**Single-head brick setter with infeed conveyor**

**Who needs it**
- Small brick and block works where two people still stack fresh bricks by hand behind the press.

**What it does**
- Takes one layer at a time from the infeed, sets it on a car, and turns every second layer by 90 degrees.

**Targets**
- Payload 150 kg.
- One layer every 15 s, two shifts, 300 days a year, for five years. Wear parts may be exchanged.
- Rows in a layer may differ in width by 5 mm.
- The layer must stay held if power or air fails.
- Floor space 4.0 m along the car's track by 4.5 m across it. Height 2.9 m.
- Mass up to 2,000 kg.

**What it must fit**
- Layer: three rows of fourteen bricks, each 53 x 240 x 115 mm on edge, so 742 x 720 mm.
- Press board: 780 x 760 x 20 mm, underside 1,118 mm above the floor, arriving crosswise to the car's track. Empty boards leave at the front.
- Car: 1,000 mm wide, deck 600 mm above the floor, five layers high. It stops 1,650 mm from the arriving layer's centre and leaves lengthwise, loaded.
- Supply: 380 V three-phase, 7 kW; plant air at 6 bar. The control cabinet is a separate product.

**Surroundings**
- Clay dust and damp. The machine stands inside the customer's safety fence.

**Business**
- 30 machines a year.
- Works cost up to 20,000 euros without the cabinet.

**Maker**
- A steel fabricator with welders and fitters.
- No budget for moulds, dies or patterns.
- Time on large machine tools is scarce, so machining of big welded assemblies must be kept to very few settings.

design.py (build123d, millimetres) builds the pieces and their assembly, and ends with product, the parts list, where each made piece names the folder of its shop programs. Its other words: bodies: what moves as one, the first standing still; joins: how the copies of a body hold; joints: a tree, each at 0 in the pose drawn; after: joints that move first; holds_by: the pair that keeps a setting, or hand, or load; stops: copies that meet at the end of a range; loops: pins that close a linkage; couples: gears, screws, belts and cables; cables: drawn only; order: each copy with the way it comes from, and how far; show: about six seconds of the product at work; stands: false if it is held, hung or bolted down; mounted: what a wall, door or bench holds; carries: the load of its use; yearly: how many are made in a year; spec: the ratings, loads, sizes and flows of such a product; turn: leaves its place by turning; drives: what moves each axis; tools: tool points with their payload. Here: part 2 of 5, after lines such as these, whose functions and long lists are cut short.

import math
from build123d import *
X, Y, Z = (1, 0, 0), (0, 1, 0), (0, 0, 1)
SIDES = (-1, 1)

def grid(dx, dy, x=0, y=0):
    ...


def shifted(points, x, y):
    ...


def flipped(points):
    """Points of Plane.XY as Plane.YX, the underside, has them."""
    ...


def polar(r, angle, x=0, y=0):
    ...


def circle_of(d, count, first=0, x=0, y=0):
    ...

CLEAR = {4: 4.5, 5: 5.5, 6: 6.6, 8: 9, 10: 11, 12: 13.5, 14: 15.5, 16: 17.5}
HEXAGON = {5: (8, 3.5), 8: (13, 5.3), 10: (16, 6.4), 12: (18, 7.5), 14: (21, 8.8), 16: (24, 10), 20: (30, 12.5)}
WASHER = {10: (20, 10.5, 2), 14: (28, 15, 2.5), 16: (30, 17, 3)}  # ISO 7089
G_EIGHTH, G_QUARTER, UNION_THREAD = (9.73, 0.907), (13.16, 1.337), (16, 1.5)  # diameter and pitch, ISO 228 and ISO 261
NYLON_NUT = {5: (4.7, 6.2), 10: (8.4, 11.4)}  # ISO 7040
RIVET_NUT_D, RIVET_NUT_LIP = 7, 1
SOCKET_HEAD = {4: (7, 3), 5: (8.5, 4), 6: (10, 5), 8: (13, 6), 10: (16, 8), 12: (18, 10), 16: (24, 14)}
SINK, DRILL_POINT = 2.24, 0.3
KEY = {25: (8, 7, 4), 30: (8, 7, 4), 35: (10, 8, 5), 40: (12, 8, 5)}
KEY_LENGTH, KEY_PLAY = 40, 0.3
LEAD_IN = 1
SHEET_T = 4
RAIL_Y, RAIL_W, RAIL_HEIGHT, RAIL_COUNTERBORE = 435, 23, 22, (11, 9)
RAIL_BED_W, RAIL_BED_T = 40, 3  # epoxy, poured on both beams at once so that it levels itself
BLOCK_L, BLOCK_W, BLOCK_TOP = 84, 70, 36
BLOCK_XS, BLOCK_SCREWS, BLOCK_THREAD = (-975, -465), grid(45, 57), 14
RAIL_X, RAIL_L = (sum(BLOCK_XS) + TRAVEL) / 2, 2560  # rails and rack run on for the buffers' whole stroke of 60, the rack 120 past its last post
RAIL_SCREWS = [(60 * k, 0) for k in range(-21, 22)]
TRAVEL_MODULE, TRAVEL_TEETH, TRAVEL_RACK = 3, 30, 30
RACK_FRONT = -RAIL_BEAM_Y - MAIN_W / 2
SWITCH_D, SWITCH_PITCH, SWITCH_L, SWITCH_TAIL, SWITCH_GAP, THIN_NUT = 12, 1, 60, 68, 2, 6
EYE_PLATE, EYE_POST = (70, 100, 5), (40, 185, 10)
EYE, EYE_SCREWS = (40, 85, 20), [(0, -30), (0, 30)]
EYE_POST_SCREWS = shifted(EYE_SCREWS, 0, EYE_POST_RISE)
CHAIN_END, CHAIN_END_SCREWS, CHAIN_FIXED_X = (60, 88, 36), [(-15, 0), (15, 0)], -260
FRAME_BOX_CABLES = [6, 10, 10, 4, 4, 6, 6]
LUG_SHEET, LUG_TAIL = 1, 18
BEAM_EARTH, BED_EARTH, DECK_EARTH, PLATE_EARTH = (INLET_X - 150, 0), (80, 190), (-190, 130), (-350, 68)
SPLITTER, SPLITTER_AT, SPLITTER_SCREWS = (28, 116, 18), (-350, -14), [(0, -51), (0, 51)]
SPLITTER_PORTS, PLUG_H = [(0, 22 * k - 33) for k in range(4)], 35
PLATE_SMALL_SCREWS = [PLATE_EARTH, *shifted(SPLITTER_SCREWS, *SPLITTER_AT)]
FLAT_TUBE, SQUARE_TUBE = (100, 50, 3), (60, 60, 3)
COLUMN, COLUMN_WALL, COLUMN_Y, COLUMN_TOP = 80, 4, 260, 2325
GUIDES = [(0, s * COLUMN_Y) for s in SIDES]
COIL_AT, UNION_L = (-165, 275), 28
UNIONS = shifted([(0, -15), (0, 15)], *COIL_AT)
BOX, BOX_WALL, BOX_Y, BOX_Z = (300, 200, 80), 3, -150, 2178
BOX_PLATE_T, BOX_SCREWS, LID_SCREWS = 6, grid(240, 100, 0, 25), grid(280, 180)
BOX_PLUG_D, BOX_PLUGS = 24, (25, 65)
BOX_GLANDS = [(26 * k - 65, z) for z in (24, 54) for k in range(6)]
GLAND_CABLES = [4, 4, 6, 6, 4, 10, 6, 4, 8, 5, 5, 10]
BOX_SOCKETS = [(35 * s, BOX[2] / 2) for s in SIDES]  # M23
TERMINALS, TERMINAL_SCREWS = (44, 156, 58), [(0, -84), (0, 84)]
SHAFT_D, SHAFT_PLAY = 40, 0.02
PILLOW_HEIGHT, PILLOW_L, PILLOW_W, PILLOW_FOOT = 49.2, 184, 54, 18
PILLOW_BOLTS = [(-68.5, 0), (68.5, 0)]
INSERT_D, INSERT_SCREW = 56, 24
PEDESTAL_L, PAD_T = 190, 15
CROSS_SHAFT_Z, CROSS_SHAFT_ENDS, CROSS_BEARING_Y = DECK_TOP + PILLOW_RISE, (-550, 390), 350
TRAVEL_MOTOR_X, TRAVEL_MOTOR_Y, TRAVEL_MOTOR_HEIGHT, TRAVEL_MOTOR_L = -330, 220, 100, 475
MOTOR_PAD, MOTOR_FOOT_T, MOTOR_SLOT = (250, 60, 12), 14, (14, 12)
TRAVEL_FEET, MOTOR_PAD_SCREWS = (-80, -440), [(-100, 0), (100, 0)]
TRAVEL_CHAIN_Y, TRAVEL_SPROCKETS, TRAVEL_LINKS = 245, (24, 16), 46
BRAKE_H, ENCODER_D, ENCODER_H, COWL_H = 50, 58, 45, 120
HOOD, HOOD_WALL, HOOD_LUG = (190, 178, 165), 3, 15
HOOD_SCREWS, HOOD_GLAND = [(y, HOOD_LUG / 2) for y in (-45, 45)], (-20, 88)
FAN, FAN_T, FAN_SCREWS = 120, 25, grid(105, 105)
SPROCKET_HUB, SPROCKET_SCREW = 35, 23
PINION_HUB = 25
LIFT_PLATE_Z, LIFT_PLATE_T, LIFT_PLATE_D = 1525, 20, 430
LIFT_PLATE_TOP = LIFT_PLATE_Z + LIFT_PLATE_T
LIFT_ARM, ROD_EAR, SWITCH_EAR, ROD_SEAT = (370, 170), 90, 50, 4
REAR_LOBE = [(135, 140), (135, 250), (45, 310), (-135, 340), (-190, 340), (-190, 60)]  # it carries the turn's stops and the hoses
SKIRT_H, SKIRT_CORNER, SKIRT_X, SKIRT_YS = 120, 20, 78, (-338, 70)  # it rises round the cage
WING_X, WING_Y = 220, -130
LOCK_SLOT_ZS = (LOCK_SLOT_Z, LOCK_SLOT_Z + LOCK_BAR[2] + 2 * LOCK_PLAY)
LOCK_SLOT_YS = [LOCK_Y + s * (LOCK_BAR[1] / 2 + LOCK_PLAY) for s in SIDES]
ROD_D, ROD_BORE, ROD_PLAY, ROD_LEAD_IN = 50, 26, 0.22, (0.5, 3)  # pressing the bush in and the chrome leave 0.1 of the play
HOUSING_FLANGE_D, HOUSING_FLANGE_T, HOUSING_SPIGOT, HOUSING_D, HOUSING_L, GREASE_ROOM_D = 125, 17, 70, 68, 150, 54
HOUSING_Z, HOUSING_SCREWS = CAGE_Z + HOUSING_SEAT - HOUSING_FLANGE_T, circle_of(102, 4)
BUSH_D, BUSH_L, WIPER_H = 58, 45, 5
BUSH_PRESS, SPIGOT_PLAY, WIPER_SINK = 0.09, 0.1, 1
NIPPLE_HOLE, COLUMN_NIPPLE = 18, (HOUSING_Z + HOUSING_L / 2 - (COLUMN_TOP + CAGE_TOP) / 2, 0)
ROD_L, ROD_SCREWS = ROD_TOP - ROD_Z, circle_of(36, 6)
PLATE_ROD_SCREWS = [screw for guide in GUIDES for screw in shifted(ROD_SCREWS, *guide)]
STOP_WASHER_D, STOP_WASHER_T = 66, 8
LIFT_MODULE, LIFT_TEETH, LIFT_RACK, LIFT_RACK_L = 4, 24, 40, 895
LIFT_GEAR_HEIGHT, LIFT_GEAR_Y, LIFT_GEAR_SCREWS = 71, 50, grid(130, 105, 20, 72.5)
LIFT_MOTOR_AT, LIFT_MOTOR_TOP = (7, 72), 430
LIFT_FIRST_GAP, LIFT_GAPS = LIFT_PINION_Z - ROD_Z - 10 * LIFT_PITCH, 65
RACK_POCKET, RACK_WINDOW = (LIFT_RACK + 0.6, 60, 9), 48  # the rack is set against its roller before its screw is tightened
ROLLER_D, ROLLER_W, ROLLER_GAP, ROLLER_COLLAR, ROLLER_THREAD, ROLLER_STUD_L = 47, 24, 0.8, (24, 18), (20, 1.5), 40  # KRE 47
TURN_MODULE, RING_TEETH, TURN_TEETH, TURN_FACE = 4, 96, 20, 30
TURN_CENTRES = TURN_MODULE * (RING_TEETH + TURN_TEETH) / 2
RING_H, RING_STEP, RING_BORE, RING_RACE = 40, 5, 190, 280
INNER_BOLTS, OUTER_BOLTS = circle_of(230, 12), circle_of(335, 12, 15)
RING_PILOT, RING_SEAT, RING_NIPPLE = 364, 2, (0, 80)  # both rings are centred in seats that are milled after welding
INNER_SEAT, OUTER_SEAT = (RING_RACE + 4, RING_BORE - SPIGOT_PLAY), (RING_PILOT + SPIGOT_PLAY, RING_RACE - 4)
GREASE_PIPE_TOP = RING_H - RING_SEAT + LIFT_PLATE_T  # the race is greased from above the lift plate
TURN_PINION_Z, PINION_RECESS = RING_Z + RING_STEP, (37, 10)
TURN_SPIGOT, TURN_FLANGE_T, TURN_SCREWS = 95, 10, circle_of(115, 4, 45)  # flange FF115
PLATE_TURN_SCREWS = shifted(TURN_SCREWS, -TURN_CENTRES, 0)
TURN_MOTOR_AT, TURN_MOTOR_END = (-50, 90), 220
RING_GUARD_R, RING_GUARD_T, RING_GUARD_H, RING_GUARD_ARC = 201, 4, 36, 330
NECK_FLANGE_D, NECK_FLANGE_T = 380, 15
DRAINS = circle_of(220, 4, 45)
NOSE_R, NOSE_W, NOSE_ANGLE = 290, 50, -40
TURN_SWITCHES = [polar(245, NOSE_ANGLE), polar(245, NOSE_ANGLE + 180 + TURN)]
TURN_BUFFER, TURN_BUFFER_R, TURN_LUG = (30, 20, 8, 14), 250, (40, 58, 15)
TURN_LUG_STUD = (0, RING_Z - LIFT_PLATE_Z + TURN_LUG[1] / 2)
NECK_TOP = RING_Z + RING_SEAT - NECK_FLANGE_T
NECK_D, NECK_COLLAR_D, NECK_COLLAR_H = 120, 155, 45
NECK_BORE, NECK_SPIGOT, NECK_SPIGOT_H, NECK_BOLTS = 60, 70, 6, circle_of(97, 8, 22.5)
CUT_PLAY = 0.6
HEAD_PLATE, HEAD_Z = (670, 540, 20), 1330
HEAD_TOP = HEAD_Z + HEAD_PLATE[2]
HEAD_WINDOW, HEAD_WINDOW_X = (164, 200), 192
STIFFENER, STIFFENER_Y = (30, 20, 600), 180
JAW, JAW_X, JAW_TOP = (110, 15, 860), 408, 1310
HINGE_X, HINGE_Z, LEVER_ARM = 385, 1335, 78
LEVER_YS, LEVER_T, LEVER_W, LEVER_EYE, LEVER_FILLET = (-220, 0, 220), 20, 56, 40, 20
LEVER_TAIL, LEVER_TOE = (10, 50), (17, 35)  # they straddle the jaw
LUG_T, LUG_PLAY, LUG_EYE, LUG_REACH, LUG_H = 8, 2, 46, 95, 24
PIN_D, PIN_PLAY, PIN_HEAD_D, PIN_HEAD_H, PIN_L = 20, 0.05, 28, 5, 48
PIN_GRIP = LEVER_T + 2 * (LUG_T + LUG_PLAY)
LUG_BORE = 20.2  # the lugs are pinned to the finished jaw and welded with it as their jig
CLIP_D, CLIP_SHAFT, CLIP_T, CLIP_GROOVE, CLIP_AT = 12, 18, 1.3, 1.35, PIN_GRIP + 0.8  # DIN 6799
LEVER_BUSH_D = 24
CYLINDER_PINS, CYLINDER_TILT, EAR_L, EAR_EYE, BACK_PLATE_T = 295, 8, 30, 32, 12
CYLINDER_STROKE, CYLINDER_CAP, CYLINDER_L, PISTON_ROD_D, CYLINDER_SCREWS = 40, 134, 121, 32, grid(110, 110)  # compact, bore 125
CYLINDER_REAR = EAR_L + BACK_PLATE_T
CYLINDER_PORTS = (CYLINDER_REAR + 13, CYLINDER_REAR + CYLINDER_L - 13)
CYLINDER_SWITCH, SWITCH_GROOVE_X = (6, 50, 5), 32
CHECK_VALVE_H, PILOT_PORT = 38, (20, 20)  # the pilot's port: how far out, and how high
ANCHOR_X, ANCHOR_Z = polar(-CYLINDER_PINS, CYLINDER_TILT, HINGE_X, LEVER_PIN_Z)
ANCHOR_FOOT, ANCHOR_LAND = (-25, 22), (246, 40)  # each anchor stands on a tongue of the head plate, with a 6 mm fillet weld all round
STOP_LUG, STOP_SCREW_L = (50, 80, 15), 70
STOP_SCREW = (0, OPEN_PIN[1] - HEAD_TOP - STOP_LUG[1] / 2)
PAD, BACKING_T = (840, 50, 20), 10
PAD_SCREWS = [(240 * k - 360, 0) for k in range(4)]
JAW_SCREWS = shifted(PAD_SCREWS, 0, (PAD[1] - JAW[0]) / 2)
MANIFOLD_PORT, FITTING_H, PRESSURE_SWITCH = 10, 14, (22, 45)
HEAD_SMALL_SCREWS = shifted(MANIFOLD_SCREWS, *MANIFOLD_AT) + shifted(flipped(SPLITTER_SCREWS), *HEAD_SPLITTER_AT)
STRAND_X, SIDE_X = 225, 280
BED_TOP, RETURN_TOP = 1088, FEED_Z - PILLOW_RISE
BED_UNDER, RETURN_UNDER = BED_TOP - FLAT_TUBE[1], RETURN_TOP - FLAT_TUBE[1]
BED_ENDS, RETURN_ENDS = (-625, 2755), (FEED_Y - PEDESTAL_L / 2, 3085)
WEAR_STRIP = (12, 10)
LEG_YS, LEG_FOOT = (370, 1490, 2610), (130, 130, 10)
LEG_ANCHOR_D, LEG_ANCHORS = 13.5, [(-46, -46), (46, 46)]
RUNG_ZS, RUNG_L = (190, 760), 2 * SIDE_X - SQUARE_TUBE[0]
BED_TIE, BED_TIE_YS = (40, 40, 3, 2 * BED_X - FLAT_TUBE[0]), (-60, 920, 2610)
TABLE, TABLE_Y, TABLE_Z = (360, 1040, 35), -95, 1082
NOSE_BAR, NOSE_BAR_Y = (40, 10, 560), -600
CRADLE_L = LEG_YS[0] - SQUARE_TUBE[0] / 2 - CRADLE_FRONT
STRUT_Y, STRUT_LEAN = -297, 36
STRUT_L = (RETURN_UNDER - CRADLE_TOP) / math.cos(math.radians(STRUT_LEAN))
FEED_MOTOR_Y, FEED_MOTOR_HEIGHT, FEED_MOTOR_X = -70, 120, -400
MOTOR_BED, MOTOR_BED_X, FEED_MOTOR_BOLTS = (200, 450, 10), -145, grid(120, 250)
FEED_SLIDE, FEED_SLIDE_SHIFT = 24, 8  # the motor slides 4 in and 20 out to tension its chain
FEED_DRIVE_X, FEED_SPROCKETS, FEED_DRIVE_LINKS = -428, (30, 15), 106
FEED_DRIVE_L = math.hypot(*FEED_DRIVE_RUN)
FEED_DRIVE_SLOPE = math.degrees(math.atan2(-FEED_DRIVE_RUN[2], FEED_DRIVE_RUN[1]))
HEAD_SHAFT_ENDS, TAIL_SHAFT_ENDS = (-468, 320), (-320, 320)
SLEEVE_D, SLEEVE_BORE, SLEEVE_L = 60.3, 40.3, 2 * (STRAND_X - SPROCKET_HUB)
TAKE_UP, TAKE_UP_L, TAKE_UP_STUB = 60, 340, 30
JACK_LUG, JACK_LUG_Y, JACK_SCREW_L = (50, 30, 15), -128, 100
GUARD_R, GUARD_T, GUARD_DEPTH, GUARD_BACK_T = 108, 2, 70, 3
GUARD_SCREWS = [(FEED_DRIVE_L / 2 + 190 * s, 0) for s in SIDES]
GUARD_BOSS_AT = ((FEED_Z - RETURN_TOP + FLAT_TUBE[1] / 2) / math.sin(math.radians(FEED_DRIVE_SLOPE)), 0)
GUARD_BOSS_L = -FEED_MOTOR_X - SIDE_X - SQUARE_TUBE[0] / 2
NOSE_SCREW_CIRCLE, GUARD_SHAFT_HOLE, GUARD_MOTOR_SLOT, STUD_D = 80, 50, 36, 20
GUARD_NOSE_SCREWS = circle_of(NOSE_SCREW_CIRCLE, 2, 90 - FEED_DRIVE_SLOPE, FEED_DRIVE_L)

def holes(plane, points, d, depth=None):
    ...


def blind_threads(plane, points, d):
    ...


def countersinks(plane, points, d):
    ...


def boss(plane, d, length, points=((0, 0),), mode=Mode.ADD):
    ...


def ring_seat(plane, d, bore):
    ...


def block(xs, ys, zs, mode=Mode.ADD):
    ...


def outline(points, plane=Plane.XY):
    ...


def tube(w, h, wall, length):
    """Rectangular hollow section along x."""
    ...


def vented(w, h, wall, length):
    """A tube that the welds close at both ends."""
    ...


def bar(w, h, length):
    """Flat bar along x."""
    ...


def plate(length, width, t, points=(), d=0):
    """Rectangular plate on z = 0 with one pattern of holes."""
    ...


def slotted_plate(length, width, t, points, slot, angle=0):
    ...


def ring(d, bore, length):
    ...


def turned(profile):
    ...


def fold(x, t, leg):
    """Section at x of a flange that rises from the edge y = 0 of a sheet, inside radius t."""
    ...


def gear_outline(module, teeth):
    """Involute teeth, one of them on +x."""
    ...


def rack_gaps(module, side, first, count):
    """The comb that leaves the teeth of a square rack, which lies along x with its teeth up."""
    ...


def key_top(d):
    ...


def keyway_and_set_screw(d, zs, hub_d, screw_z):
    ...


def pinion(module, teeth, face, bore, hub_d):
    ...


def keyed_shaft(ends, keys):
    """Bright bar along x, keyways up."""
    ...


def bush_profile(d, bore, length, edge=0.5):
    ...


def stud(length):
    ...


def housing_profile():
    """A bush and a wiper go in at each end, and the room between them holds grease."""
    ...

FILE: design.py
def make_guide_housing():
    with BuildPart() as piece:
        add(turned(housing_profile()))
        countersinks(Plane.YX, HOUSING_SCREWS, 8)
        holes(Plane.YZ.offset(HOUSING_D / 2), [(0, HOUSING_L / 2)], 6, HOUSING_D / 2)
    return piece.part


def make_guide_bush():
    return turned(bush_profile(BUSH_D + BUSH_PRESS, ROD_D + ROD_PLAY, BUSH_L))


def make_pedestal():
    with BuildPart() as piece:
        add(tube(*SQUARE_TUBE, PEDESTAL_L))
        holes(Plane.XY.offset(SQUARE_TUBE[1] / 2), PILLOW_BOLTS, CLEAR[16], SQUARE_TUBE[2])  # room for the bolts' tips
    return piece.part


def make_bearing_pad():
    return plate(PEDESTAL_L, SQUARE_TUBE[0], PAD_T, PILLOW_BOLTS, 14)


def make_motor_pad():
    return slotted_plate(*MOTOR_PAD, MOTOR_PAD_SCREWS, MOTOR_SLOT)


TRAVEL_PINION = (TRAVEL_MODULE, TRAVEL_TEETH, TRAVEL_RACK, SHAFT_D, 70)
LIFT_PINION = (LIFT_MODULE, LIFT_TEETH, LIFT_RACK, 35, 65)
TURN_PINION = (TURN_MODULE, TURN_TEETH, TURN_FACE, 25, 54)
LIFT_SHAFT = (LIFT_PINION[3], LIFT_GEAR_Y - LIFT_RACK / 2 - PINION_HUB, LIFT_RACK + PINION_HUB, 12)  # diameter, shoulder, seat, end bolt
TURN_SHAFT = (TURN_PINION[3], LIFT_PLATE_TOP - TURN_PINION_Z - TURN_FACE - PINION_HUB, TURN_FACE + PINION_HUB - PINION_RECESS[1], 10)
SPROCKET_KEY = SPROCKET_HUB - KEY_LENGTH / 2
CROSS_SHAFT_KEYS = (RACK_FRONT + TRAVEL_RACK + PINION_HUB - KEY_LENGTH / 2, TRAVEL_CHAIN_Y + SPROCKET_KEY)
TAIL_SHAFT_KEYS = [s * (STRAND_X - SPROCKET_KEY) for s in SIDES]
HEAD_SHAFT_KEYS = [*TAIL_SHAFT_KEYS, FEED_DRIVE_X - SPROCKET_KEY]


def make_cross_shaft():
    return keyed_shaft(CROSS_SHAFT_ENDS, CROSS_SHAFT_KEYS)


def make_travel_pinion():
    return pinion(*TRAVEL_PINION)


def make_lift_pinion():
    return pinion(*LIFT_PINION)


# Lift and turn


def make_lift_plate():
    with BuildPart() as piece:
        with BuildSketch():
            Circle(LIFT_PLATE_D / 2)
            SlotCenterToCenter(2 * COLUMN_Y, ROD_EAR, rotation=90)
            RectangleRounded(*LIFT_ARM, LIFT_PLATE_T, align=(Align.MAX, Align.CENTER))
            for x, y in TURN_SWITCHES:
                SlotCenterPoint((x / 2, y / 2), (x, y), SWITCH_EAR)
            add(outline(REAR_LOBE))
        extrude(amount=LIFT_PLATE_T)
        ring_seat(Plane.YX, *INNER_SEAT)
        holes(Plane.XY.offset(LIFT_PLATE_T), GUIDES, ROD_D + SPIGOT_PLAY, ROD_SEAT)
        with BuildSketch(Plane.XY.offset(LIFT_PLATE_T)):
            RectangleRounded(*RACK_POCKET)
        extrude(amount=-ROD_SEAT, mode=Mode.SUBTRACT)
        holes(Plane.XY, PLATE_ROD_SCREWS, CLEAR[6])
        holes(Plane.XY, INNER_BOLTS, CLEAR[12])
        holes(Plane.XY, [(0, 0)], CLEAR[16])
        holes(Plane.XY, [RING_NIPPLE], NIPPLE_HOLE)
        holes(Plane.XY, UNIONS, UNION_THREAD[0])
        holes(Plane.XY, TURN_SWITCHES, SWITCH_D)
        holes(Plane.XY, [(-TURN_CENTRES, 0)], TURN_SPIGOT)
        holes(Plane.XY, PLATE_TURN_SCREWS, 8)
        holes(Plane.XY, PLATE_SMALL_SCREWS, 5)
    return piece.part


def skirt_wall(length):
    return [(0, -2 * SHEET_T), (0, -length), (SKIRT_H - SKIRT_CORNER, -length), (SKIRT_H, SKIRT_CORNER - length), (SKIRT_H, -2 * SHEET_T)]


def skirt_angle(length, leg):
    """Its height lies along x."""
    with BuildPart() as piece:
        extrude(outline(skirt_wall(length)), SHEET_T)
        extrude(fold(0, SHEET_T, leg), SKIRT_H, dir=X)
    return piece.part


def make_skirt():
    with BuildPart() as piece:
        add(skirt_angle(SKIRT_YS[1] - SKIRT_YS[0], 2 * SKIRT_X))
        block(LOCK_SLOT_ZS, [SKIRT_YS[0] - y for y in LOCK_SLOT_YS[::-1]], (0, SHEET_T), Mode.SUBTRACT)
    return piece.part


def make_skirt_wing():
    with BuildPart() as piece:
        add(skirt_angle(WING_X - SKIRT_X + SHEET_T, WING_Y - SKIRT_YS[0] - SHEET_T))
        block(LOCK_SLOT_ZS, (-SHEET_T, 0), [WING_Y - y for y in LOCK_SLOT_YS[::-1]], Mode.SUBTRACT)
    return piece.part


def make_turn_lug():
    return plate(*TURN_LUG, [TURN_LUG_STUD], TURN_BUFFER[2])


def rod_profile():
    r, bore, (taper, run) = ROD_D / 2, ROD_BORE / 2, ROD_LEAD_IN
    return [(bore, 0), (r - LEAD_IN / 2, 0), (r, LEAD_IN / 2), (r, ROD_L - run), (r - taper, ROD_L), (bore, ROD_L)]


def make_guide_rod():
    with BuildPart() as piece:
        add(turned(rod_profile()))
        blind_threads(Plane.YX, flipped(ROD_SCREWS), 6)
        blind_threads(Plane.XY.offset(ROD_L), ROD_SCREWS, 6)
    return piece.part


def make_stop_washer():
    with BuildPart() as piece:
        boss(Plane.XY, STOP_WASHER_D, STOP_WASHER_T)
        holes(Plane.XY, ROD_SCREWS, CLEAR[6])
    return piece.part


def make_lift_rack():
    with BuildPart() as piece:
        with BuildSketch(Plane.YZ):
            Rectangle(LIFT_RACK, LIFT_RACK)
        extrude(amount=LIFT_RACK_L)
        blind_threads(Plane.ZY, [(0, 0)], 16)
        extrude(rack_gaps(LIFT_MODULE, LIFT_RACK, LIFT_FIRST_GAP, LIFT_GAPS), LIFT_RACK, both=True, mode=Mode.SUBTRACT)
    return piece.part


def make_ring_guard():
    with BuildPart() as piece:
        with BuildSketch(Plane.XZ), Locations((RING_GUARD_R, 0)):
            Rectangle(RING_GUARD_T, RING_GUARD_H, align=Align.MIN)
        revolve(axis=Axis.Z, revolution_arc=RING_GUARD_ARC)
    return piece.part


def make_turn_pinion():
    with BuildPart() as piece:
        add(pinion(*TURN_PINION))
        holes(Plane.YX, [(0, 0)], *PINION_RECESS)
    return piece.part


def make_neck_flange():
    with BuildPart() as piece:
        with BuildSketch():
            Circle(NECK_FLANGE_D / 2)
            SlotOverall(2 * NOSE_R, NOSE_W, rotation=NOSE_ANGLE)
        extrude(amount=NECK_FLANGE_T)
        ring_seat(Plane.XY.offset(NECK_FLANGE_T), *OUTER_SEAT)
        Hole((NECK_SPIGOT + CUT_PLAY) / 2)
        holes(Plane.XY, OUTER_BOLTS, CLEAR[12])
        holes(Plane.XY, DRAINS, CLEAR[8])
    return piece.part


def neck_profile():
    top, spigot, collar = NECK_TOP - HEAD_TOP, NECK_SPIGOT / 2, NECK_COLLAR_D / 2
    low, high, step = -NECK_SPIGOT_H, top + NECK_SPIGOT_H, top - NECK_COLLAR_H
    return [(NECK_BORE / 2, low), (spigot - LEAD_IN, low), (spigot, low + LEAD_IN), (spigot, 0), (NECK_D / 2, 0),
            (NECK_D / 2, step - 10), (collar, step), (collar, top), (spigot, top), (spigot, high - LEAD_IN),
            (spigot - LEAD_IN, high), (NECK_BORE / 2, high)]


def make_neck():
    with BuildPart() as piece:
        add(turned(neck_profile()))
        blind_threads(Plane.YX, NECK_BOLTS, 10)
    return piece.part


# Head and jaws


def make_head_plate():
    with BuildPart() as piece:
        with BuildSketch() as sketch:
            RectangleRounded(*HEAD_PLATE[:2], 10)
            with Locations(*[(s * HEAD_WINDOW_X, 0) for s in SIDES]):
                RectangleRounded(*HEAD_WINDOW, 25, mode=Mode.SUBTRACT)
            Rectangle(*ANCHOR_LAND)
            fillet(sketch.vertices().filter_by_position(Axis.Y, -ANCHOR_LAND[1], ANCHOR_LAND[1]), 5)
        extrude(amount=HEAD_PLATE[2])
        Hole((NECK_SPIGOT + CUT_PLAY) / 2)
        holes(Plane.XY, NECK_BOLTS, CLEAR[10])
        holes(Plane.XY, HEAD_SMALL_SCREWS, 5)
    return piece.part


def make_stiffener():
    return bar(*STIFFENER)


def make_hinge_lug():
    """Its origin lies on the hinge; it hooks over the end of the head plate."""
    end, seat, under = HEAD_PLATE[0] / 2 - HINGE_X, HEAD_TOP - HINGE_Z, HEAD_Z - HINGE_Z
    upper, lower = polar(LUG_EYE / 2, 50), polar(LUG_EYE / 2, -115)
    with BuildPart() as piece:
        with BuildSketch():
            with BuildLine():
                Polyline(lower, (end, under), (end, seat), (-LUG_REACH, seat), (-LUG_REACH, seat + LUG_H),
                         (-LUG_EYE / 3, seat + LUG_H), upper)
                ThreePointArc(upper, (LUG_EYE / 2, 0), lower)
            make_face()
        extrude(amount=LUG_T / 2, both=True)
        Hole(LUG_BORE / 2)
    return piece.part


def make_cylinder_anchor():
    """Its origin lies on the pin."""
    foot, r = HEAD_TOP - ANCHOR_Z, LEVER_EYE / 2
    with BuildPart() as piece:
        with BuildSketch():
            with BuildLine():
                Polyline(polar(r, 160), (ANCHOR_FOOT[0], foot + LUG_T), (ANCHOR_FOOT[0], foot), (ANCHOR_FOOT[1], foot), (r, 0))
                CenterArc((0, 0), r, 0, 160)
            make_face()
        extrude(amount=LEVER_T / 2, both=True)
        Hole(LEVER_BUSH_D / 2)
    return piece.part


def make_cylinder_ear():
    """Its origin lies on the pin."""
    with BuildPart() as piece:
        with BuildSketch():
            Circle(EAR_EYE / 2)
            Rectangle(EAR_L, EAR_EYE, align=(Align.MIN, Align.CENTER))
        extrude(amount=LUG_T / 2, both=True)
        Hole(PIN_D / 2)
    return piece.part


def make_cylinder_plate():
    with BuildPart() as piece:
        with BuildSketch():
            RectangleRounded(CYLINDER_CAP, CYLINDER_CAP, BACK_PLATE_T)
        extrude(amount=BACK_PLATE_T)
        holes(Plane.XY, CYLINDER_SCREWS, CLEAR[12])
    return piece.part


def make_stop_lug():
    return plate(*STOP_LUG, [STOP_SCREW], 12)


def make_jaw():
    with BuildPart() as piece:
        add(bar(*JAW))
        countersinks(Plane.XY.offset(JAW[1] / 2), JAW_SCREWS, 6)
    return piece.part


def make_jaw_lever():
    """Its origin lies on the hinge."""
    foot, wide, slim = JAW_TOP - HINGE_Z, LEVER_W / 2, LEVER_EYE / 2
    inner, outer = JAW_X - JAW[1] - HINGE_X, JAW_X + CUT_PLAY / 2 - HINGE_X
    (tail_w, tail_l), (toe_w, toe_l) = LEVER_TAIL, LEVER_TOE
    fork = [(inner - tail_w, foot), (inner - tail_w, foot - tail_l), (inner, foot - tail_l), (inner, foot),
            (outer, foot), (outer, foot - toe_l), (outer + tail_w, foot - toe_l), (outer + toe_w, foot)]
    with BuildPart() as piece:
        with BuildSketch() as sketch:
            add(outline([*fork, (wide, wide / 2), (slim, wide), (slim, LEVER_ARM), (-slim, LEVER_ARM), (-slim, wide), (-wide, wide / 2), (-wide, foot / 2)]))
            fillet([sketch.vertices().sort_by_distance(corner)[0] for corner in (fork[0], (slim, wide), (-slim, wide))], LEVER_FILLET)
            with Locations((0, LEVER_ARM)):
                Circle(slim)
        extrude(amount=LEVER_T / 2, both=True)
        holes(Plane.XY, [(0, 0), (0, LEVER_ARM)], LEVER_BUSH_D)
    return piece.part


def pin_profile():
    r, head, tip = (PIN_D - PIN_PLAY) / 2, PIN_HEAD_D / 2, CLIP_SHAFT / 2
    return [(0, -PIN_HEAD_H), (head, -PIN_HEAD_H), (head, 0), (r, 0), (r, PIN_GRIP), (tip, CLIP_AT), (tip, PIN_L - LEAD_IN), (tip - LEAD_IN, PIN_L), (0, PIN_L)]


def make_pin():
    with BuildPart() as piece:
        add(turned(pin_profile()))
        with BuildSketch(Plane.XY.offset(CLIP_AT)):
            Circle(PIN_D)
            Circle(CLIP_D / 2, mode=Mode.SUBTRACT)
        extrude(amount=CLIP_GROOVE, mode=Mode.SUBTRACT)
    return piece.part


def make_pad_backing():
    return plate(*PAD[:2], BACKING_T, PAD_SCREWS, 6)


def make_jaw_pad():
    return plate(*PAD)


# Conveyor


def make_bed_rail():
    return tube(*FLAT_TUBE, BED_ENDS[1] - BED_ENDS[0])


def make_return_rail():
    return tube(*FLAT_TUBE, RETURN_ENDS[1] - RETURN_ENDS[0])


def make_wear_strip():
    return bar(*WEAR_STRIP, BED_ENDS[1] - BED_ENDS[0])


def make_leg():
    return vented(*SQUARE_TUBE, RETURN_UNDER - LEG_FOOT[2])


def make_leg_post():
    return vented(*SQUARE_TUBE, BED_UNDER - RETURN_TOP)


def make_leg_foot():
    return plate(*LEG_FOOT, LEG_ANCHORS, LEG_ANCHOR_D)


def make_rung():
    return vented(*SQUARE_TUBE, RUNG_L)


def make_stringer():
    return vented(*SQUARE_TUBE, LEG_YS[2] - LEG_YS[1] - SQUARE_TUBE[0])


def make_bed_tie():
    return vented(*BED_TIE)


def make_table():
    """Upside down, from its folded front edge."""
    w, length, lip = TABLE
    with BuildPart() as piece:
        block((-w / 2, w / 2), (-length, -2 * SHEET_T), (0, SHEET_T))
        extrude(fold(-w / 2, SHEET_T, lip), w, dir=X)
    return piece.part


def make_nose_bar():
    return bar(*NOSE_BAR)


def make_nose_plate():
    (w, h, _), (side, rise, _) = FLAT_TUBE, SQUARE_TUBE
    with BuildPart() as piece:
        extrude(outline([(0, 0), (w, 0), (w, h), (side, h), (side, h + rise), (0, h + rise)]), SHEET_T / 2, both=True)
    return piece.part


def make_cradle_bar():
    """Its front end slopes in line with the strut."""
    with BuildPart() as piece:
        add(vented(*SQUARE_TUBE, CRADLE_L + SQUARE_TUBE[1]))
        split(bisect_by=Plane.ZY.offset(-CRADLE_L / 2))
        split(bisect_by=Plane((-CRADLE_L / 2, 0, 0), z_dir=Vector(X).rotate(Axis.Y, -STRUT_LEAN)))
    return piece.part


def make_cradle_cap():
    with BuildPart() as piece:
        with BuildSketch():
            RectangleRounded(SQUARE_TUBE[0], round(SQUARE_TUBE[1] / math.cos(math.radians(STRUT_LEAN))), 2 * SQUARE_TUBE[2])
        extrude(amount=SHEET_T)
    return piece.part


def make_cradle_beam():
    return vented(*FLAT_TUBE, RUNG_L)


def make_strut():
    with BuildPart() as piece:
        add(vented(*SQUARE_TUBE, STRUT_L + 2 * SQUARE_TUBE[0]))
        for s in SIDES:
            split(bisect_by=Plane((s * STRUT_L / 2, 0, 0), z_dir=(*polar(-s, -STRUT_LEAN), 0)))
    return piece.part


def make_motor_bed():
    with BuildPart() as piece:
        add(slotted_plate(*MOTOR_BED, shifted(FEED_MOTOR_BOLTS, 0, FEED_SLIDE_SHIFT), (FEED_SLIDE, MOTOR_SLOT[1]), 90))
        holes(Plane.XY, [BED_EARTH], 5)
    return piece.part


def make_eye_post():
    return plate(*EYE_POST, EYE_POST_SCREWS, 4)


def make_take_up_stub():
    return tube(*SQUARE_TUBE, TAKE_UP_STUB)


def make_take_up_plate():
    return slotted_plate(TAKE_UP_L, SQUARE_TUBE[0], PAD_T, PILLOW_BOLTS, (TAKE_UP, CLEAR[14]))


def make_jack_lug():
    return plate(*JACK_LUG, [(0, 0)], 12)


def make_head_shaft():
    return keyed_shaft(HEAD_SHAFT_ENDS, HEAD_SHAFT_KEYS)


def make_tail_shaft():
    return keyed_shaft(TAIL_SHAFT_ENDS, TAIL_SHAFT_KEYS)


def make_shaft_sleeve():
    return ring(SLEEVE_D, SLEEVE_BORE, SLEEVE_L)


def guard_outline(r):
    with BuildSketch() as sketch, Locations((FEED_DRIVE_L / 2, 0)):
        SlotCenterToCenter(FEED_DRIVE_L, 2 * r)
    return sketch.sketch


def make_guard_back():
    """It stays with the frame; the motor's shaft and nose screws slide in level slots."""
    shift = polar(FEED_SLIDE_SHIFT, -FEED_DRIVE_SLOPE)
    with BuildPart() as piece:
        with BuildSketch():
            add(guard_outline(GUARD_R))
            for points, width in (([(FEED_DRIVE_L, 0)], GUARD_MOTOR_SLOT), (GUARD_NOSE_SCREWS, CLEAR[8])):
                with Locations(*shifted(points, *shift)):
                    SlotCenterToCenter(FEED_SLIDE, width, rotation=-FEED_DRIVE_SLOPE, mode=Mode.SUBTRACT)
        extrude(amount=GUARD_BACK_T)
        Hole(GUARD_SHAFT_HOLE / 2)
        holes(Plane.XY, [GUARD_BOSS_AT], CLEAR[8])
    return piece.part


def make_guard_rim():
    with BuildPart() as piece:
        extrude(guard_outline(GUARD_R), GUARD_DEPTH)
        extrude(guard_outline(GUARD_R - GUARD_T), GUARD_DEPTH, mode=Mode.SUBTRACT)
    return piece.part


def make_guard_face():
    with BuildPart() as piece:
        extrude(guard_outline(GUARD_R), GUARD_T)
        holes(Plane.XY, GUARD_SCREWS, CLEAR[8])
    return piece.part


def make_guard_spacer():
    return stud(GUARD_DEPTH)


def make_guard_boss():
    return stud(GUARD_BOSS_L)


# Bought: fasteners


def shank(d, length, top=0):
    return [(0, -length), (d / 2 - 0.6, -length), (d / 2, 0.6 - length), (d / 2, top)]


def hexagon(z, across):
    with BuildSketch(Plane.XY.offset(z)) as sketch:
        RegularPolygon(across / 2, 6, major_radius=False)
    return sketch.sketch


def make_hex_bolt(d, length):
    with BuildPart() as piece:
        add(turned([*shank(d, length), (0, 0)]))
        extrude(hexagon(0, HEXAGON[d][0]), HEXAGON[d][1])
    return piece.part


def make_cap_screw(d, length):
    head, key = SOCKET_HEAD[d]
    with BuildPart() as piece:
        add(turned([*shank(d, length), (head / 2, 0), (head / 2, d), (0, d)]))
        extrude(hexagon(d, key), -0.55 * d, mode=Mode.SUBTRACT)
    return piece.part


def make_sunk_screw(d, length):
    with BuildPart() as piece:
        add(turned([*shank(d, length, (1 - SINK) * d / 2), (SINK * d / 2, 0), (0, 0)]))
        extrude(hexagon(0, d / 2 + 1), -0.44 * d, mode=Mode.SUBTRACT)
    return piece.part


def make_set_screw(d, length):
    with BuildPart() as piece:
        add(turned([*shank(d, length), (0, 0)]))
        extrude(hexagon(0, d / 2), -d / 2, mode=Mode.SUBTRACT)
    return piece.part


def make_nut(d, height):
    with BuildPart() as piece:
        extrude(hexagon(0, HEXAGON[d][0]), height)
        Hole(d / 2)
    return piece.part


def make_nylon_nut(d):
    with BuildPart() as piece:
        add(make_nut(d, NYLON_NUT[d][0]))
        add(ring(1.45 * d, d, NYLON_NUT[d][1]))
    return piece.part


def make_washer(d):
    return ring(*WASHER[d])


def make_rivet_nut():
    r = RIVET_NUT_D / 2  # without the bulge that setting raises
    return turned([(2.5, -10), (r, -10), (r, 0), (r + 1.5, 0), (r + 1.5, RIVET_NUT_LIP), (2.5, RIVET_NUT_LIP)])


def make_grease_nipple():
    with BuildPart() as piece:
        add(turned([*shank(6, 5.5), (3, 3), (2.2, 5), (2.2, 6), (3.2, 7.5), (2.2, 10.5), (0, 10.5)]))
        extrude(hexagon(0, 7), 3)
    return piece.part


def make_pin_clip():
    with BuildPart() as piece:
        add(ring(23, CLIP_D, CLIP_T))
        block((0, 12), (-5.1, 5.1), (0, CLIP_T), Mode.SUBTRACT)
    return piece.part


def make_key():
    with BuildPart() as piece:
        with BuildSketch():
            SlotOverall(KEY_LENGTH, KEY[SHAFT_D][0])
        extrude(amount=KEY[SHAFT_D][1])
    return piece.part


# Bought: guides, bearings and chains


def rail_section(play=0):
    with BuildSketch(Plane.YZ) as sketch:
        Rectangle(RAIL_W + 2 * play, RAIL_HEIGHT + play, align=(Align.CENTER, Align.MIN))
        with Locations(*[(s * (RAIL_W / 2 + 2), RAIL_HEIGHT / 2 + 1) for s in SIDES]):
            Circle(5 - play, mode=Mode.SUBTRACT)
    return sketch.sketch


def make_guide_rail():
    with BuildPart() as piece:
        extrude(rail_section(), RAIL_L / 2, both=True)
        holes(Plane.XY, RAIL_SCREWS, 7, RAIL_HEIGHT)
        holes(Plane.XY.offset(RAIL_HEIGHT), RAIL_SCREWS, *RAIL_COUNTERBORE)  # without their dust caps
    return piece.part


def make_guide_block():
    with BuildPart() as piece:
        block((-BLOCK_L / 2, BLOCK_L / 2), (-24, 24), (5.5, BLOCK_TOP - 1))
        block((-29, 29), (-BLOCK_W / 2, BLOCK_W / 2), (BLOCK_TOP - BLOCK_THREAD, BLOCK_TOP))
        boss(Plane.YZ.offset(BLOCK_L / 2), 7, 12, [(0, BLOCK_TOP - 6)])  # grease nipple
        extrude(rail_section(0.03), BLOCK_L, both=True, mode=Mode.SUBTRACT)
        holes(Plane.XY.offset(BLOCK_TOP), BLOCK_SCREWS, 8, BLOCK_THREAD)
    return piece.part


def make_rail_bed():
    return plate(RAIL_L, RAIL_BED_W, RAIL_BED_T, RAIL_SCREWS, CLEAR[6])


def make_buffer(d, height, stud_d, stud_l):
    with BuildPart() as piece:
        boss(Plane.XY, d, height)
        boss(Plane.YX, stud_d, stud_l)
    return piece.part


def make_roller_stud():
    """z = 0 is the post's face; the collar's eccentricity of 1 is left off"""
    (collar, seat), stud_r, end = ROLLER_COLLAR, ROLLER_THREAD[0] / 2, ROLLER_W + 2 * ROLLER_GAP
    return turned([(0, -ROLLER_STUD_L), (stud_r, -ROLLER_STUD_L), (stud_r, -seat), ((collar - SHAFT_PLAY) / 2, -seat),
                   ((collar - SHAFT_PLAY) / 2, 0), (18.5, 0), (18.5, end), (0, end)])


def make_rack_roller():
    return turned(bush_profile(ROLLER_D, 37.06, ROLLER_W))


def make_lever_bush():
    return turned(bush_profile(LEVER_BUSH_D, PIN_D + SHAFT_PLAY, LEVER_T))


def make_rod_wiper():
    return ring(BUSH_D, ROD_D, WIPER_H)


def make_pillow_block():
    foot = -PILLOW_HEIGHT + PILLOW_FOOT
    with BuildPart() as piece:
        with BuildSketch():
            Circle(48)
            Polygon((-52, foot), (52, foot), (44, 10), (-44, 10), align=None)
        extrude(amount=17, both=True)
        block((-PILLOW_L / 2, PILLOW_L / 2), (-PILLOW_HEIGHT, foot), (-PILLOW_W / 2, PILLOW_W / 2))
        boss(Plane.ZX.offset(46), 8, 14)
        Hole(INSERT_D / 2 + 0.03)
        with BuildSketch(Plane.XZ), Locations(*PILLOW_BOLTS):
            SlotOverall(21, 17)
        extrude(amount=PILLOW_HEIGHT, mode=Mode.SUBTRACT)
    return piece.part


def make_bearing_insert():
    with BuildPart() as piece:
        boss(Plane.XY.offset(-19), INSERT_D, 50)
        Hole((SHAFT_D + SHAFT_PLAY) / 2)
        holes(Plane.YZ.offset(INSERT_D / 2), [(0, INSERT_SCREW)], 8, INSERT_D / 2)
    return piece.part


def make_slewing_inner_ring():
    with BuildPart() as piece:
        add(ring(RING_RACE - 0.1, RING_BORE, RING_H))
        holes(Plane.XY.offset(RING_H), INNER_BOLTS, 12, 26)
        boss(Plane.ZX.offset(RING_NIPPLE[1]), 9, RING_BORE / 2 - RING_NIPPLE[1] + 2, [(RING_H / 2, 0)])
        boss(Plane.XY.offset(RING_H / 4), 12, GREASE_PIPE_TOP - RING_H / 4, [RING_NIPPLE])
        holes(Plane.XY.offset(GREASE_PIPE_TOP), [RING_NIPPLE], 6, 9)
    return piece.part

def make_slewing_gear_ring():
    with BuildPart() as piece:
        extrude(Pos(0, 0, RING_STEP) * gear_outline(TURN_MODULE, RING_TEETH), RING_H - RING_STEP, dir=Z)
        boss(Plane.XY, RING_PILOT, RING_STEP)
        Hole(RING_RACE / 2)
        holes(Plane.YX, OUTER_BOLTS, 12, 26)
    return piece.part


def pitch_radius(chain, teeth):
    return chain[0] / 2 / math.sin(math.pi / teeth)


def sprocket_hub(bore):
    return bore + 30


def make_sprocket(chain, teeth, bore, phase=0):
    """Teeth about z = 0, hub toward +z, keyway on +x, a roller seat at phase."""
    _, roller, width, _, _ = chain
    r, seat = pitch_radius(chain, teeth), roller / 2 + 0.2
    with BuildPart() as piece:
        with BuildSketch():
            Circle(r + roller / 2)
            with PolarLocations(r, teeth, phase):
                Circle(seat, mode=Mode.SUBTRACT)
                Polygon(polar(seat, -120), (roller, -2.2 * seat), (roller, 2.2 * seat), polar(seat, 120), align=None, mode=Mode.SUBTRACT)
        extrude(amount=width / 2 - 0.5, both=True)
        boss(Plane.XY, sprocket_hub(bore), SPROCKET_HUB)
        Hole((bore + SHAFT_PLAY) / 2)
        keyway_and_set_screw(bore, (-width, SPROCKET_HUB), sprocket_hub(bore), SPROCKET_SCREW)
    return piece.part


def chain_pins(chain, teeth, centres, links):
    """The pins of a chain round a wheel at the origin and one on +x."""
    r1, r2 = (pitch_radius(chain, n) for n in teeth)
    leave = math.degrees(math.acos((r1 - r2) / centres))
    a, b = polar(r1, leave), polar(r2, leave, centres)
    first = teeth[0] * (180 - leave) / 360
    straight = links / 2 - first - teeth[1] * leave / 360
    upper = []
    for k in range(links // 2 + 1):
        if k <= first:
            upper.append(polar(r1, 180 - 360 * k / teeth[0]))
        elif k <= first + straight:
            upper.append(tuple(u + (v - u) * (k - first) / straight for u, v in zip(a, b)))
        else:
            upper.append(polar(r2, 360 * (links / 2 - k) / teeth[1], centres))
    return upper + [(x, -y) for x, y in upper[-2:0:-1]]


def make_chain(chain, teeth, centres, links):
    pitch, roller, width, height, t = chain
    pins = chain_pins(chain, teeth, centres, links)
    spots = [Location(((a[0] + b[0]) / 2, (a[1] + b[1]) / 2, 0), math.degrees(math.atan2(b[1] - a[1], b[0] - a[0])))
             for a, b in zip(pins, pins[1:] + pins[:1])]
    with BuildPart() as piece:
        boss(Plane.XY.offset(-width / 2), roller, width, pins)
        for layer, plate_h in enumerate((height, 0.87 * height)):
            with BuildSketch(Plane.XY.offset(width / 2 + layer * t), Plane.XY.offset(-width / 2 - (layer + 1) * t)):
                with Locations(*spots[layer::2]):
                    SlotCenterToCenter(pitch, plate_h)
            extrude(amount=t)
    return piece.part


# Bought: drives


def finned(plane, d, length):
    """A motor's stator housing with its cooling fins."""
    with BuildSketch(plane) as sketch:
        Circle(d / 2 - 10)
        with PolarLocations(d / 2 - 8, 20):
            Rectangle(16, 4)
    extrude(sketch.sketch, length)


def make_output_shaft(d, length):
    """A gearmotor's output with its key; z = 0 is the face of the gear case."""
    with BuildPart() as piece:
        boss(Plane.XY.offset(-40), d, length + 40)
        chamfer(piece.edges().sort_by(Axis.Z)[-1], LEAD_IN)
        with BuildSketch(Plane.YZ), Locations((0, length / 2)):
            SlotOverall(length - 8, KEY[d][0], rotation=90)
        extrude(amount=key_top(d))
    return piece.part


def make_pinion_shaft(d, shoulder, seat, screw):
    """An output with a shoulder and a tapped centre, DIN 332 D; it ends 1 inside the pinion's seat, so that the end washer clamps."""
    length = seat - 1
    with BuildPart() as piece:
        with Locations((0, 0, shoulder)):
            add(make_output_shaft(d, length))
        boss(Plane.XY, d + 8, shoulder)
        blind_threads(Plane.XY.offset(shoulder + length), [(0, 0)], screw)
    return piece.part


def make_travel_gearmotor():
    """Output along z, y up."""
    with BuildPart() as piece:
        boss(Plane.YX, 120, 30)
        boss(Plane.YX.offset(30), 180, 170)
        with BuildSketch(Plane.XY.offset(-TRAVEL_MOTOR_L)):
            RectangleRounded(156, 156, 20)
            with GridLocations(1, 20, 1, 6):
                Rectangle(178, 5)
            with GridLocations(20, 1, 6, 1):
                Rectangle(5, 178)
        extrude(amount=TRAVEL_MOTOR_L - 200)
        block((-30, 85), (70, 138), (-470, -290))
        block((-33, 88), (138, 150), (-473, -287))
        for z in (-450, -415, -345, -310):
            block((-33, 88), (92, 138), (z - 4, z + 4))
        boss(Plane.ZX.offset(150), 9, 3, grid(164, 99, -380, 27.5))
        boss(Plane.YX.offset(TRAVEL_MOTOR_L), 125, HOOD_LUG)
        inside = HOOD[0] / 2 - HOOD_WALL
        for y, z in HOOD_SCREWS:
            block((-inside, inside), (y - 9, y + 9), (-TRAVEL_MOTOR_L - HOOD_LUG, -TRAVEL_MOTOR_L))
            holes(Plane.YZ, [(y, -TRAVEL_MOTOR_L - z)], 5)
        for z in TRAVEL_FEET:
            block((-116, 116), (-TRAVEL_MOTOR_HEIGHT, MOTOR_FOOT_T - TRAVEL_MOTOR_HEIGHT), (z - 28, z + 28))
            block((-60, 60), (-TRAVEL_MOTOR_HEIGHT, -60), (z - 28, z + 28))
            holes(Plane.XZ, [(x, z) for x, _ in MOTOR_PAD_SCREWS], CLEAR[10])
        holes(Plane.XY, [(0, 0)], 30.06, 40)
    return piece.part


def make_lift_gearmotor():
    """Output toward -y, motor up."""
    with BuildPart() as piece:
        block((-70, 112), (0, 145), (-LIFT_GEAR_HEIGHT, 115))
        fillet(piece.edges().filter_by(Axis.Y), 14)
        boss(Plane.XY.offset(110), 180, 25, [LIFT_MOTOR_AT])
        finned(Plane((*LIFT_MOTOR_AT, 135)), 190, LIFT_MOTOR_TOP - 145)
        boss(Plane.XY.offset(LIFT_MOTOR_TOP - 10), 190, 10, [LIFT_MOTOR_AT])
        block((80, 150), (17, 127), (230, 350))
        holes(Plane.XZ, [(0, 0)], LIFT_PINION[3] + 0.06, 40)
        holes(Plane.YX.offset(LIFT_GEAR_HEIGHT), flipped(LIFT_GEAR_SCREWS), 10, 22)
    return piece.part


def make_turn_gearmotor():
    """Output down, motor along y."""
    x, z = TURN_MOTOR_AT
    with BuildPart() as piece:
        boss(Plane.YX, TURN_SPIGOT - 0.06, 2.5)
        boss(Plane.XY, 140, TURN_FLANGE_T)
        boss(Plane.XY, 76, 46)
        with BuildSketch(Plane.XY.offset(44)), Locations((-12, 0)):
            RectangleRounded(144, 120, 16)
        extrude(amount=92)
        boss(Plane((x, 60, z), z_dir=Y), 110, 20)
        finned(Plane((x, 80, z), x_dir=X, z_dir=Y), 136, TURN_MOTOR_END - 90)
        boss(Plane((x, TURN_MOTOR_END - 10, z), z_dir=Y), 136, 10)
        block((x - 100, x - 45), (105, 185), (z - 38, z + 38))
        holes(Plane.YX, [(0, 0)], TURN_PINION[3] + 0.06, 40)
        boss(Plane.YX, 60, 2.5, mode=Mode.SUBTRACT)
        holes(Plane.YX, TURN_SCREWS, CLEAR[8], TURN_FLANGE_T)
    return piece.part


FEED_FEET = [(y, FEED_MOTOR_X - MOTOR_BED_X - x) for x, y in FEED_MOTOR_BOLTS]
FEED_NOSE_SCREWS = circle_of(NOSE_SCREW_CIRCLE, 2, 90)


def make_feed_gearmotor():
    """Output along z, y up."""
    with BuildPart() as piece:
        add(turned([(0, 0), (52, 0), (52, -70), (80, -150), (80, -240), (105, -250), (105, -330), (0, -330)]))
        finned(Plane.YX.offset(330), 196, 170)
        add(turned([(0, -500), (100, -500), (100, -570), (80, -595), (0, -595)]))
        block((-50, 50), (80, 140), (-470, -360))
        block((-145, 145), (-FEED_MOTOR_HEIGHT, MOTOR_FOOT_T - FEED_MOTOR_HEIGHT), (-335, -175))
        block((-55, 55), (-FEED_MOTOR_HEIGHT, -50), (-325, -185))
        holes(Plane.XZ, FEED_FEET, CLEAR[10])
        holes(Plane.XY, [(0, 0)], 30.06, 40)
        holes(Plane.XY, FEED_NOSE_SCREWS, 8, 18)
    return piece.part


def make_brake(d):
    return turned([(0, 0), (d / 2, 0), (d / 2, 8), (d / 2 - 10, 8), (d / 2 - 10, 16), (d / 2, 16), (d / 2, BRAKE_H), (0, BRAKE_H)])


def make_encoder():
    with BuildPart() as piece:
        boss(Plane.XY, ENCODER_D, ENCODER_H)
        chamfer(piece.edges().sort_by(Axis.Z)[-1], 3)
    return piece.part


def make_cowl(d):
    with BuildPart() as piece:
        boss(Plane.XY, d, COWL_H)
        chamfer(piece.edges().sort_by(Axis.Z)[-1], 15)
        offset(amount=-1.5, openings=piece.faces().sort_by(Axis.Z)[0])
        holes(Plane.XY, [(0, 0), *circle_of(d / 2, 10)], 10)
    return piece.part


def make_motor_hood():
    w, h, length = HOOD
    with BuildPart() as piece:
        with BuildSketch():
            RectangleRounded(w, h, 8)
        extrude(amount=length)
        offset(amount=-HOOD_WALL, openings=piece.faces().sort_by(Axis.Z)[0])
        boss(Plane.XY.offset(length), 50, 8)
        holes(Plane.XY, [*circle_of(70, 10), *circle_of(104, 16)], 14)
        holes(Plane.XY, FAN_SCREWS, CLEAR[4])
        holes(Plane.YZ, HOOD_SCREWS, CLEAR[5])
        boss(Plane.YZ.offset(w / 2), 22, 14, [HOOD_GLAND])
        holes(Plane.YZ.offset(w / 2), [HOOD_GLAND], 13, 14)
    return piece.part


def make_fan():
    with BuildPart() as piece:
        with BuildSketch():
            RectangleRounded(FAN, FAN, 6)
            Circle(FAN / 2 - 2, mode=Mode.SUBTRACT)
            Circle(24)
            with PolarLocations(40, 7):
                Rectangle(46, 3, rotation=25)  # blades
            RectangleRounded(FAN, FAN, 6, mode=Mode.INTERSECT)
        extrude(amount=FAN_T)
        holes(Plane.XY, FAN_SCREWS, 4)
    return piece.part


def make_cylinder_barrel():
    """Along z from the anchor's pin; ports toward +y, with a throttle tee in the front one."""
    side, (rear, front), (reach, height) = CYLINDER_CAP / 2, CYLINDER_PORTS, PILOT_PORT
    with BuildPart() as piece:
        with BuildSketch(Plane.XY.offset(CYLINDER_REAR)):
            RectangleRounded(CYLINDER_CAP, CYLINDER_CAP, 12)
            with PolarLocations(side, 4), GridLocations(1, 2 * SWITCH_GROOVE_X, 1, 2):
                Rectangle(2 * CYLINDER_SWITCH[2], CYLINDER_SWITCH[0], mode=Mode.SUBTRACT)
        extrude(amount=CYLINDER_L)
        boss(Plane.ZX.offset(side), 18, CHECK_VALVE_H, [(front, 0)])
        boss(Plane.XY.offset(front - reach), 10, reach, [(0, side + height)])
        holes(Plane.ZX.offset(side), [(rear, 0)], G_QUARTER[0], 12)
        holes(Plane.XY.offset(CYLINDER_REAR + CYLINDER_L), [(0, 0)], PISTON_ROD_D + 0.06, CYLINDER_L - 10)
        holes(Plane.XY, CYLINDER_SCREWS, 12)
    return piece.part


def make_cylinder_rod():
    """With its lock nut and an M20 x 1.5 clevis, ISO 8140."""
    half, gap, root, tip = PIN_GRIP / 2, LEVER_T / 2 + 0.3, CYLINDER_PINS - 80, CYLINDER_PINS + 25
    with BuildPart() as piece:
        block((-half, half), (-half, half), (root, tip))
        block((-half, half), (-gap, gap), (CYLINDER_PINS - 40, tip), Mode.SUBTRACT)
        extrude(hexagon(root, 30), -10)
        boss(Plane.XY.offset(root - 120), PISTON_ROD_D, 110)
        holes(Plane.XZ, [(0, CYLINDER_PINS)], PIN_D)
    return piece.part


def make_check_valve():
    """It screws into the cylinder's port; the pilot's port looks along x."""
    with BuildPart() as piece:
        boss(Plane.YX, G_QUARTER[0], 9)
        boss(Plane.XY, 22, CHECK_VALVE_H - 8)
        extrude(hexagon(CHECK_VALVE_H - 8, 17), 8)
        boss(Plane.YZ, 10, PILOT_PORT[0], [(0, PILOT_PORT[1])])
    return piece.part


# Bought: electrics and air


def make_proximity_switch():
    with BuildPart() as piece:
        boss(Plane.XY, SWITCH_D, SWITCH_L)
        boss(Plane.XY, 9, SWITCH_TAIL)
    return piece.part


def eye(lens_plane, lenses):
    with BuildPart() as piece:
        with BuildSketch():
            RectangleRounded(*EYE[:2], 4)
        extrude(amount=EYE[2])
        boss(lens_plane, 14, 2, lenses)
        holes(Plane.XY, EYE_SCREWS, CLEAR[4])
    return piece.part


def make_photo_eye():
    return eye(Plane.XY.offset(EYE[2]), [(0, -8), (0, 8)])


def make_layer_eye():
    """It looks up between the strands at the arriving board."""
    return eye(Plane.ZX.offset(EYE[1] / 2), [(EYE[2] / 2, -8), (EYE[2] / 2, 8)])


def make_sensor_splitter():
    with BuildPart() as piece:
        add(plate(*SPLITTER, SPLITTER_SCREWS, CLEAR[5]))
        boss(Plane.XY.offset(SPLITTER[2]), 15, PLUG_H, SPLITTER_PORTS)
    return piece.part


def make_earth_lug():
    with BuildPart() as piece:
        add(ring(10, 5.3, LUG_SHEET))
        block((4, LUG_TAIL), (-2.5, 2.5), (0, LUG_SHEET))
        boss(Plane.YZ.offset(LUG_TAIL / 2), 6, LUG_TAIL / 2, [(0, 3.2)])
    return piece.part


def make_pressure_switch():
    with BuildPart() as piece:
        boss(Plane.YX, G_EIGHTH[0], 7)
        boss(Plane.XY, *PRESSURE_SWITCH)
        extrude(hexagon(0, 24), 8)
    return piece.part


def enclosure(cables, screws):
    """Open toward +z, glands toward -x."""
    w, h, depth = BOX[0], BOX[1], BOX[2] - BOX_WALL
    with BuildPart() as piece:
        with BuildSketch():
            RectangleRounded(w, h, 6)
        extrude(amount=depth)
        offset(amount=-BOX_WALL, openings=piece.faces().sort_by(Axis.Z)[-1])
        boss(Plane.XY, 16, depth, LID_SCREWS)
        boss(Plane.XY, 12, 10, TERMINAL_SCREWS)
        for point, d in zip(BOX_GLANDS, cables):
            boss(Plane.YZ.offset(-w / 2 - 20), 24, 20, [point])
            holes(Plane.YZ.offset(-w / 2), [point], d, 20)
        holes(Plane.XY, screws, CLEAR[5])
        holes(Plane.XY.offset(depth), LID_SCREWS, 4, 12)
        holes(Plane.XY.offset(10), TERMINAL_SCREWS, 4, 9)
    return piece.part


def make_junction_box():
    with BuildPart() as piece:
        add(enclosure(GLAND_CABLES, BOX_SCREWS))
        holes(Plane.YZ.offset(BOX[0] / 2), [(y, (BOX[2] - BOX_WALL) / 2) for y in BOX_PLUGS], BOX_PLUG_D, BOX_WALL)
    return piece.part


def make_frame_box():
    """With a keyed socket each for the console's encoder and signal cables."""
    end = BOX[0] / 2
    with BuildPart() as piece:
        add(enclosure(FRAME_BOX_CABLES, [(x, -y) for x, y in BOX_SCREWS]))
        boss(Plane.YZ.offset(end), 23, 20, BOX_SOCKETS)
        holes(Plane.YZ.offset(end + 20), BOX_SOCKETS, 19, 12)
        boss(Plane.YZ.offset(end), 3, 20, shifted(BOX_SOCKETS, 0, 9))
    return piece.part


def make_box_lid():
    with BuildPart() as piece:
        with BuildSketch():
            RectangleRounded(*BOX[:2], 6)
        extrude(amount=BOX_WALL)
        holes(Plane.XY, LID_SCREWS, CLEAR[4])
    return piece.part


def make_box_plug():
    r = BOX_PLUG_D / 2
    return turned([(0, 2), (r + 3, 2), (r + 3, 0), (r, 0), (r, -BOX_WALL), (r + 0.8, -BOX_WALL), (r - 1, -BOX_WALL - 3), (0, -BOX_WALL - 3)])


def make_hose_union():
    with BuildPart() as piece:
        boss(Plane.YX, UNION_THREAD[0], UNION_L)
        extrude(hexagon(0, 19), 5)
        boss(Plane.XY, 17, FITTING_H)
        Hole(10 / 2)
    return piece.part


def make_terminal_strip():
    w, length, h = TERMINALS
    with BuildPart() as piece:
        add(plate(35, length + 24, 3, TERMINAL_SCREWS, CLEAR[4]))  # DIN rail TS 35
        with BuildSketch(), GridLocations(1, length / 24, 1, 24):
            Rectangle(w, length / 24 - 0.5)
        extrude(amount=h)
    return piece.part


def make_chain_end():
    length, w, h = CHAIN_END
    with BuildPart() as piece:
        add(plate(length, w, h, CHAIN_END_SCREWS, CLEAR[5]))
        block((-length / 2, length / 2), (6 - w / 2, w / 2 - 6), (5, h), Mode.SUBTRACT)
    return piece.part
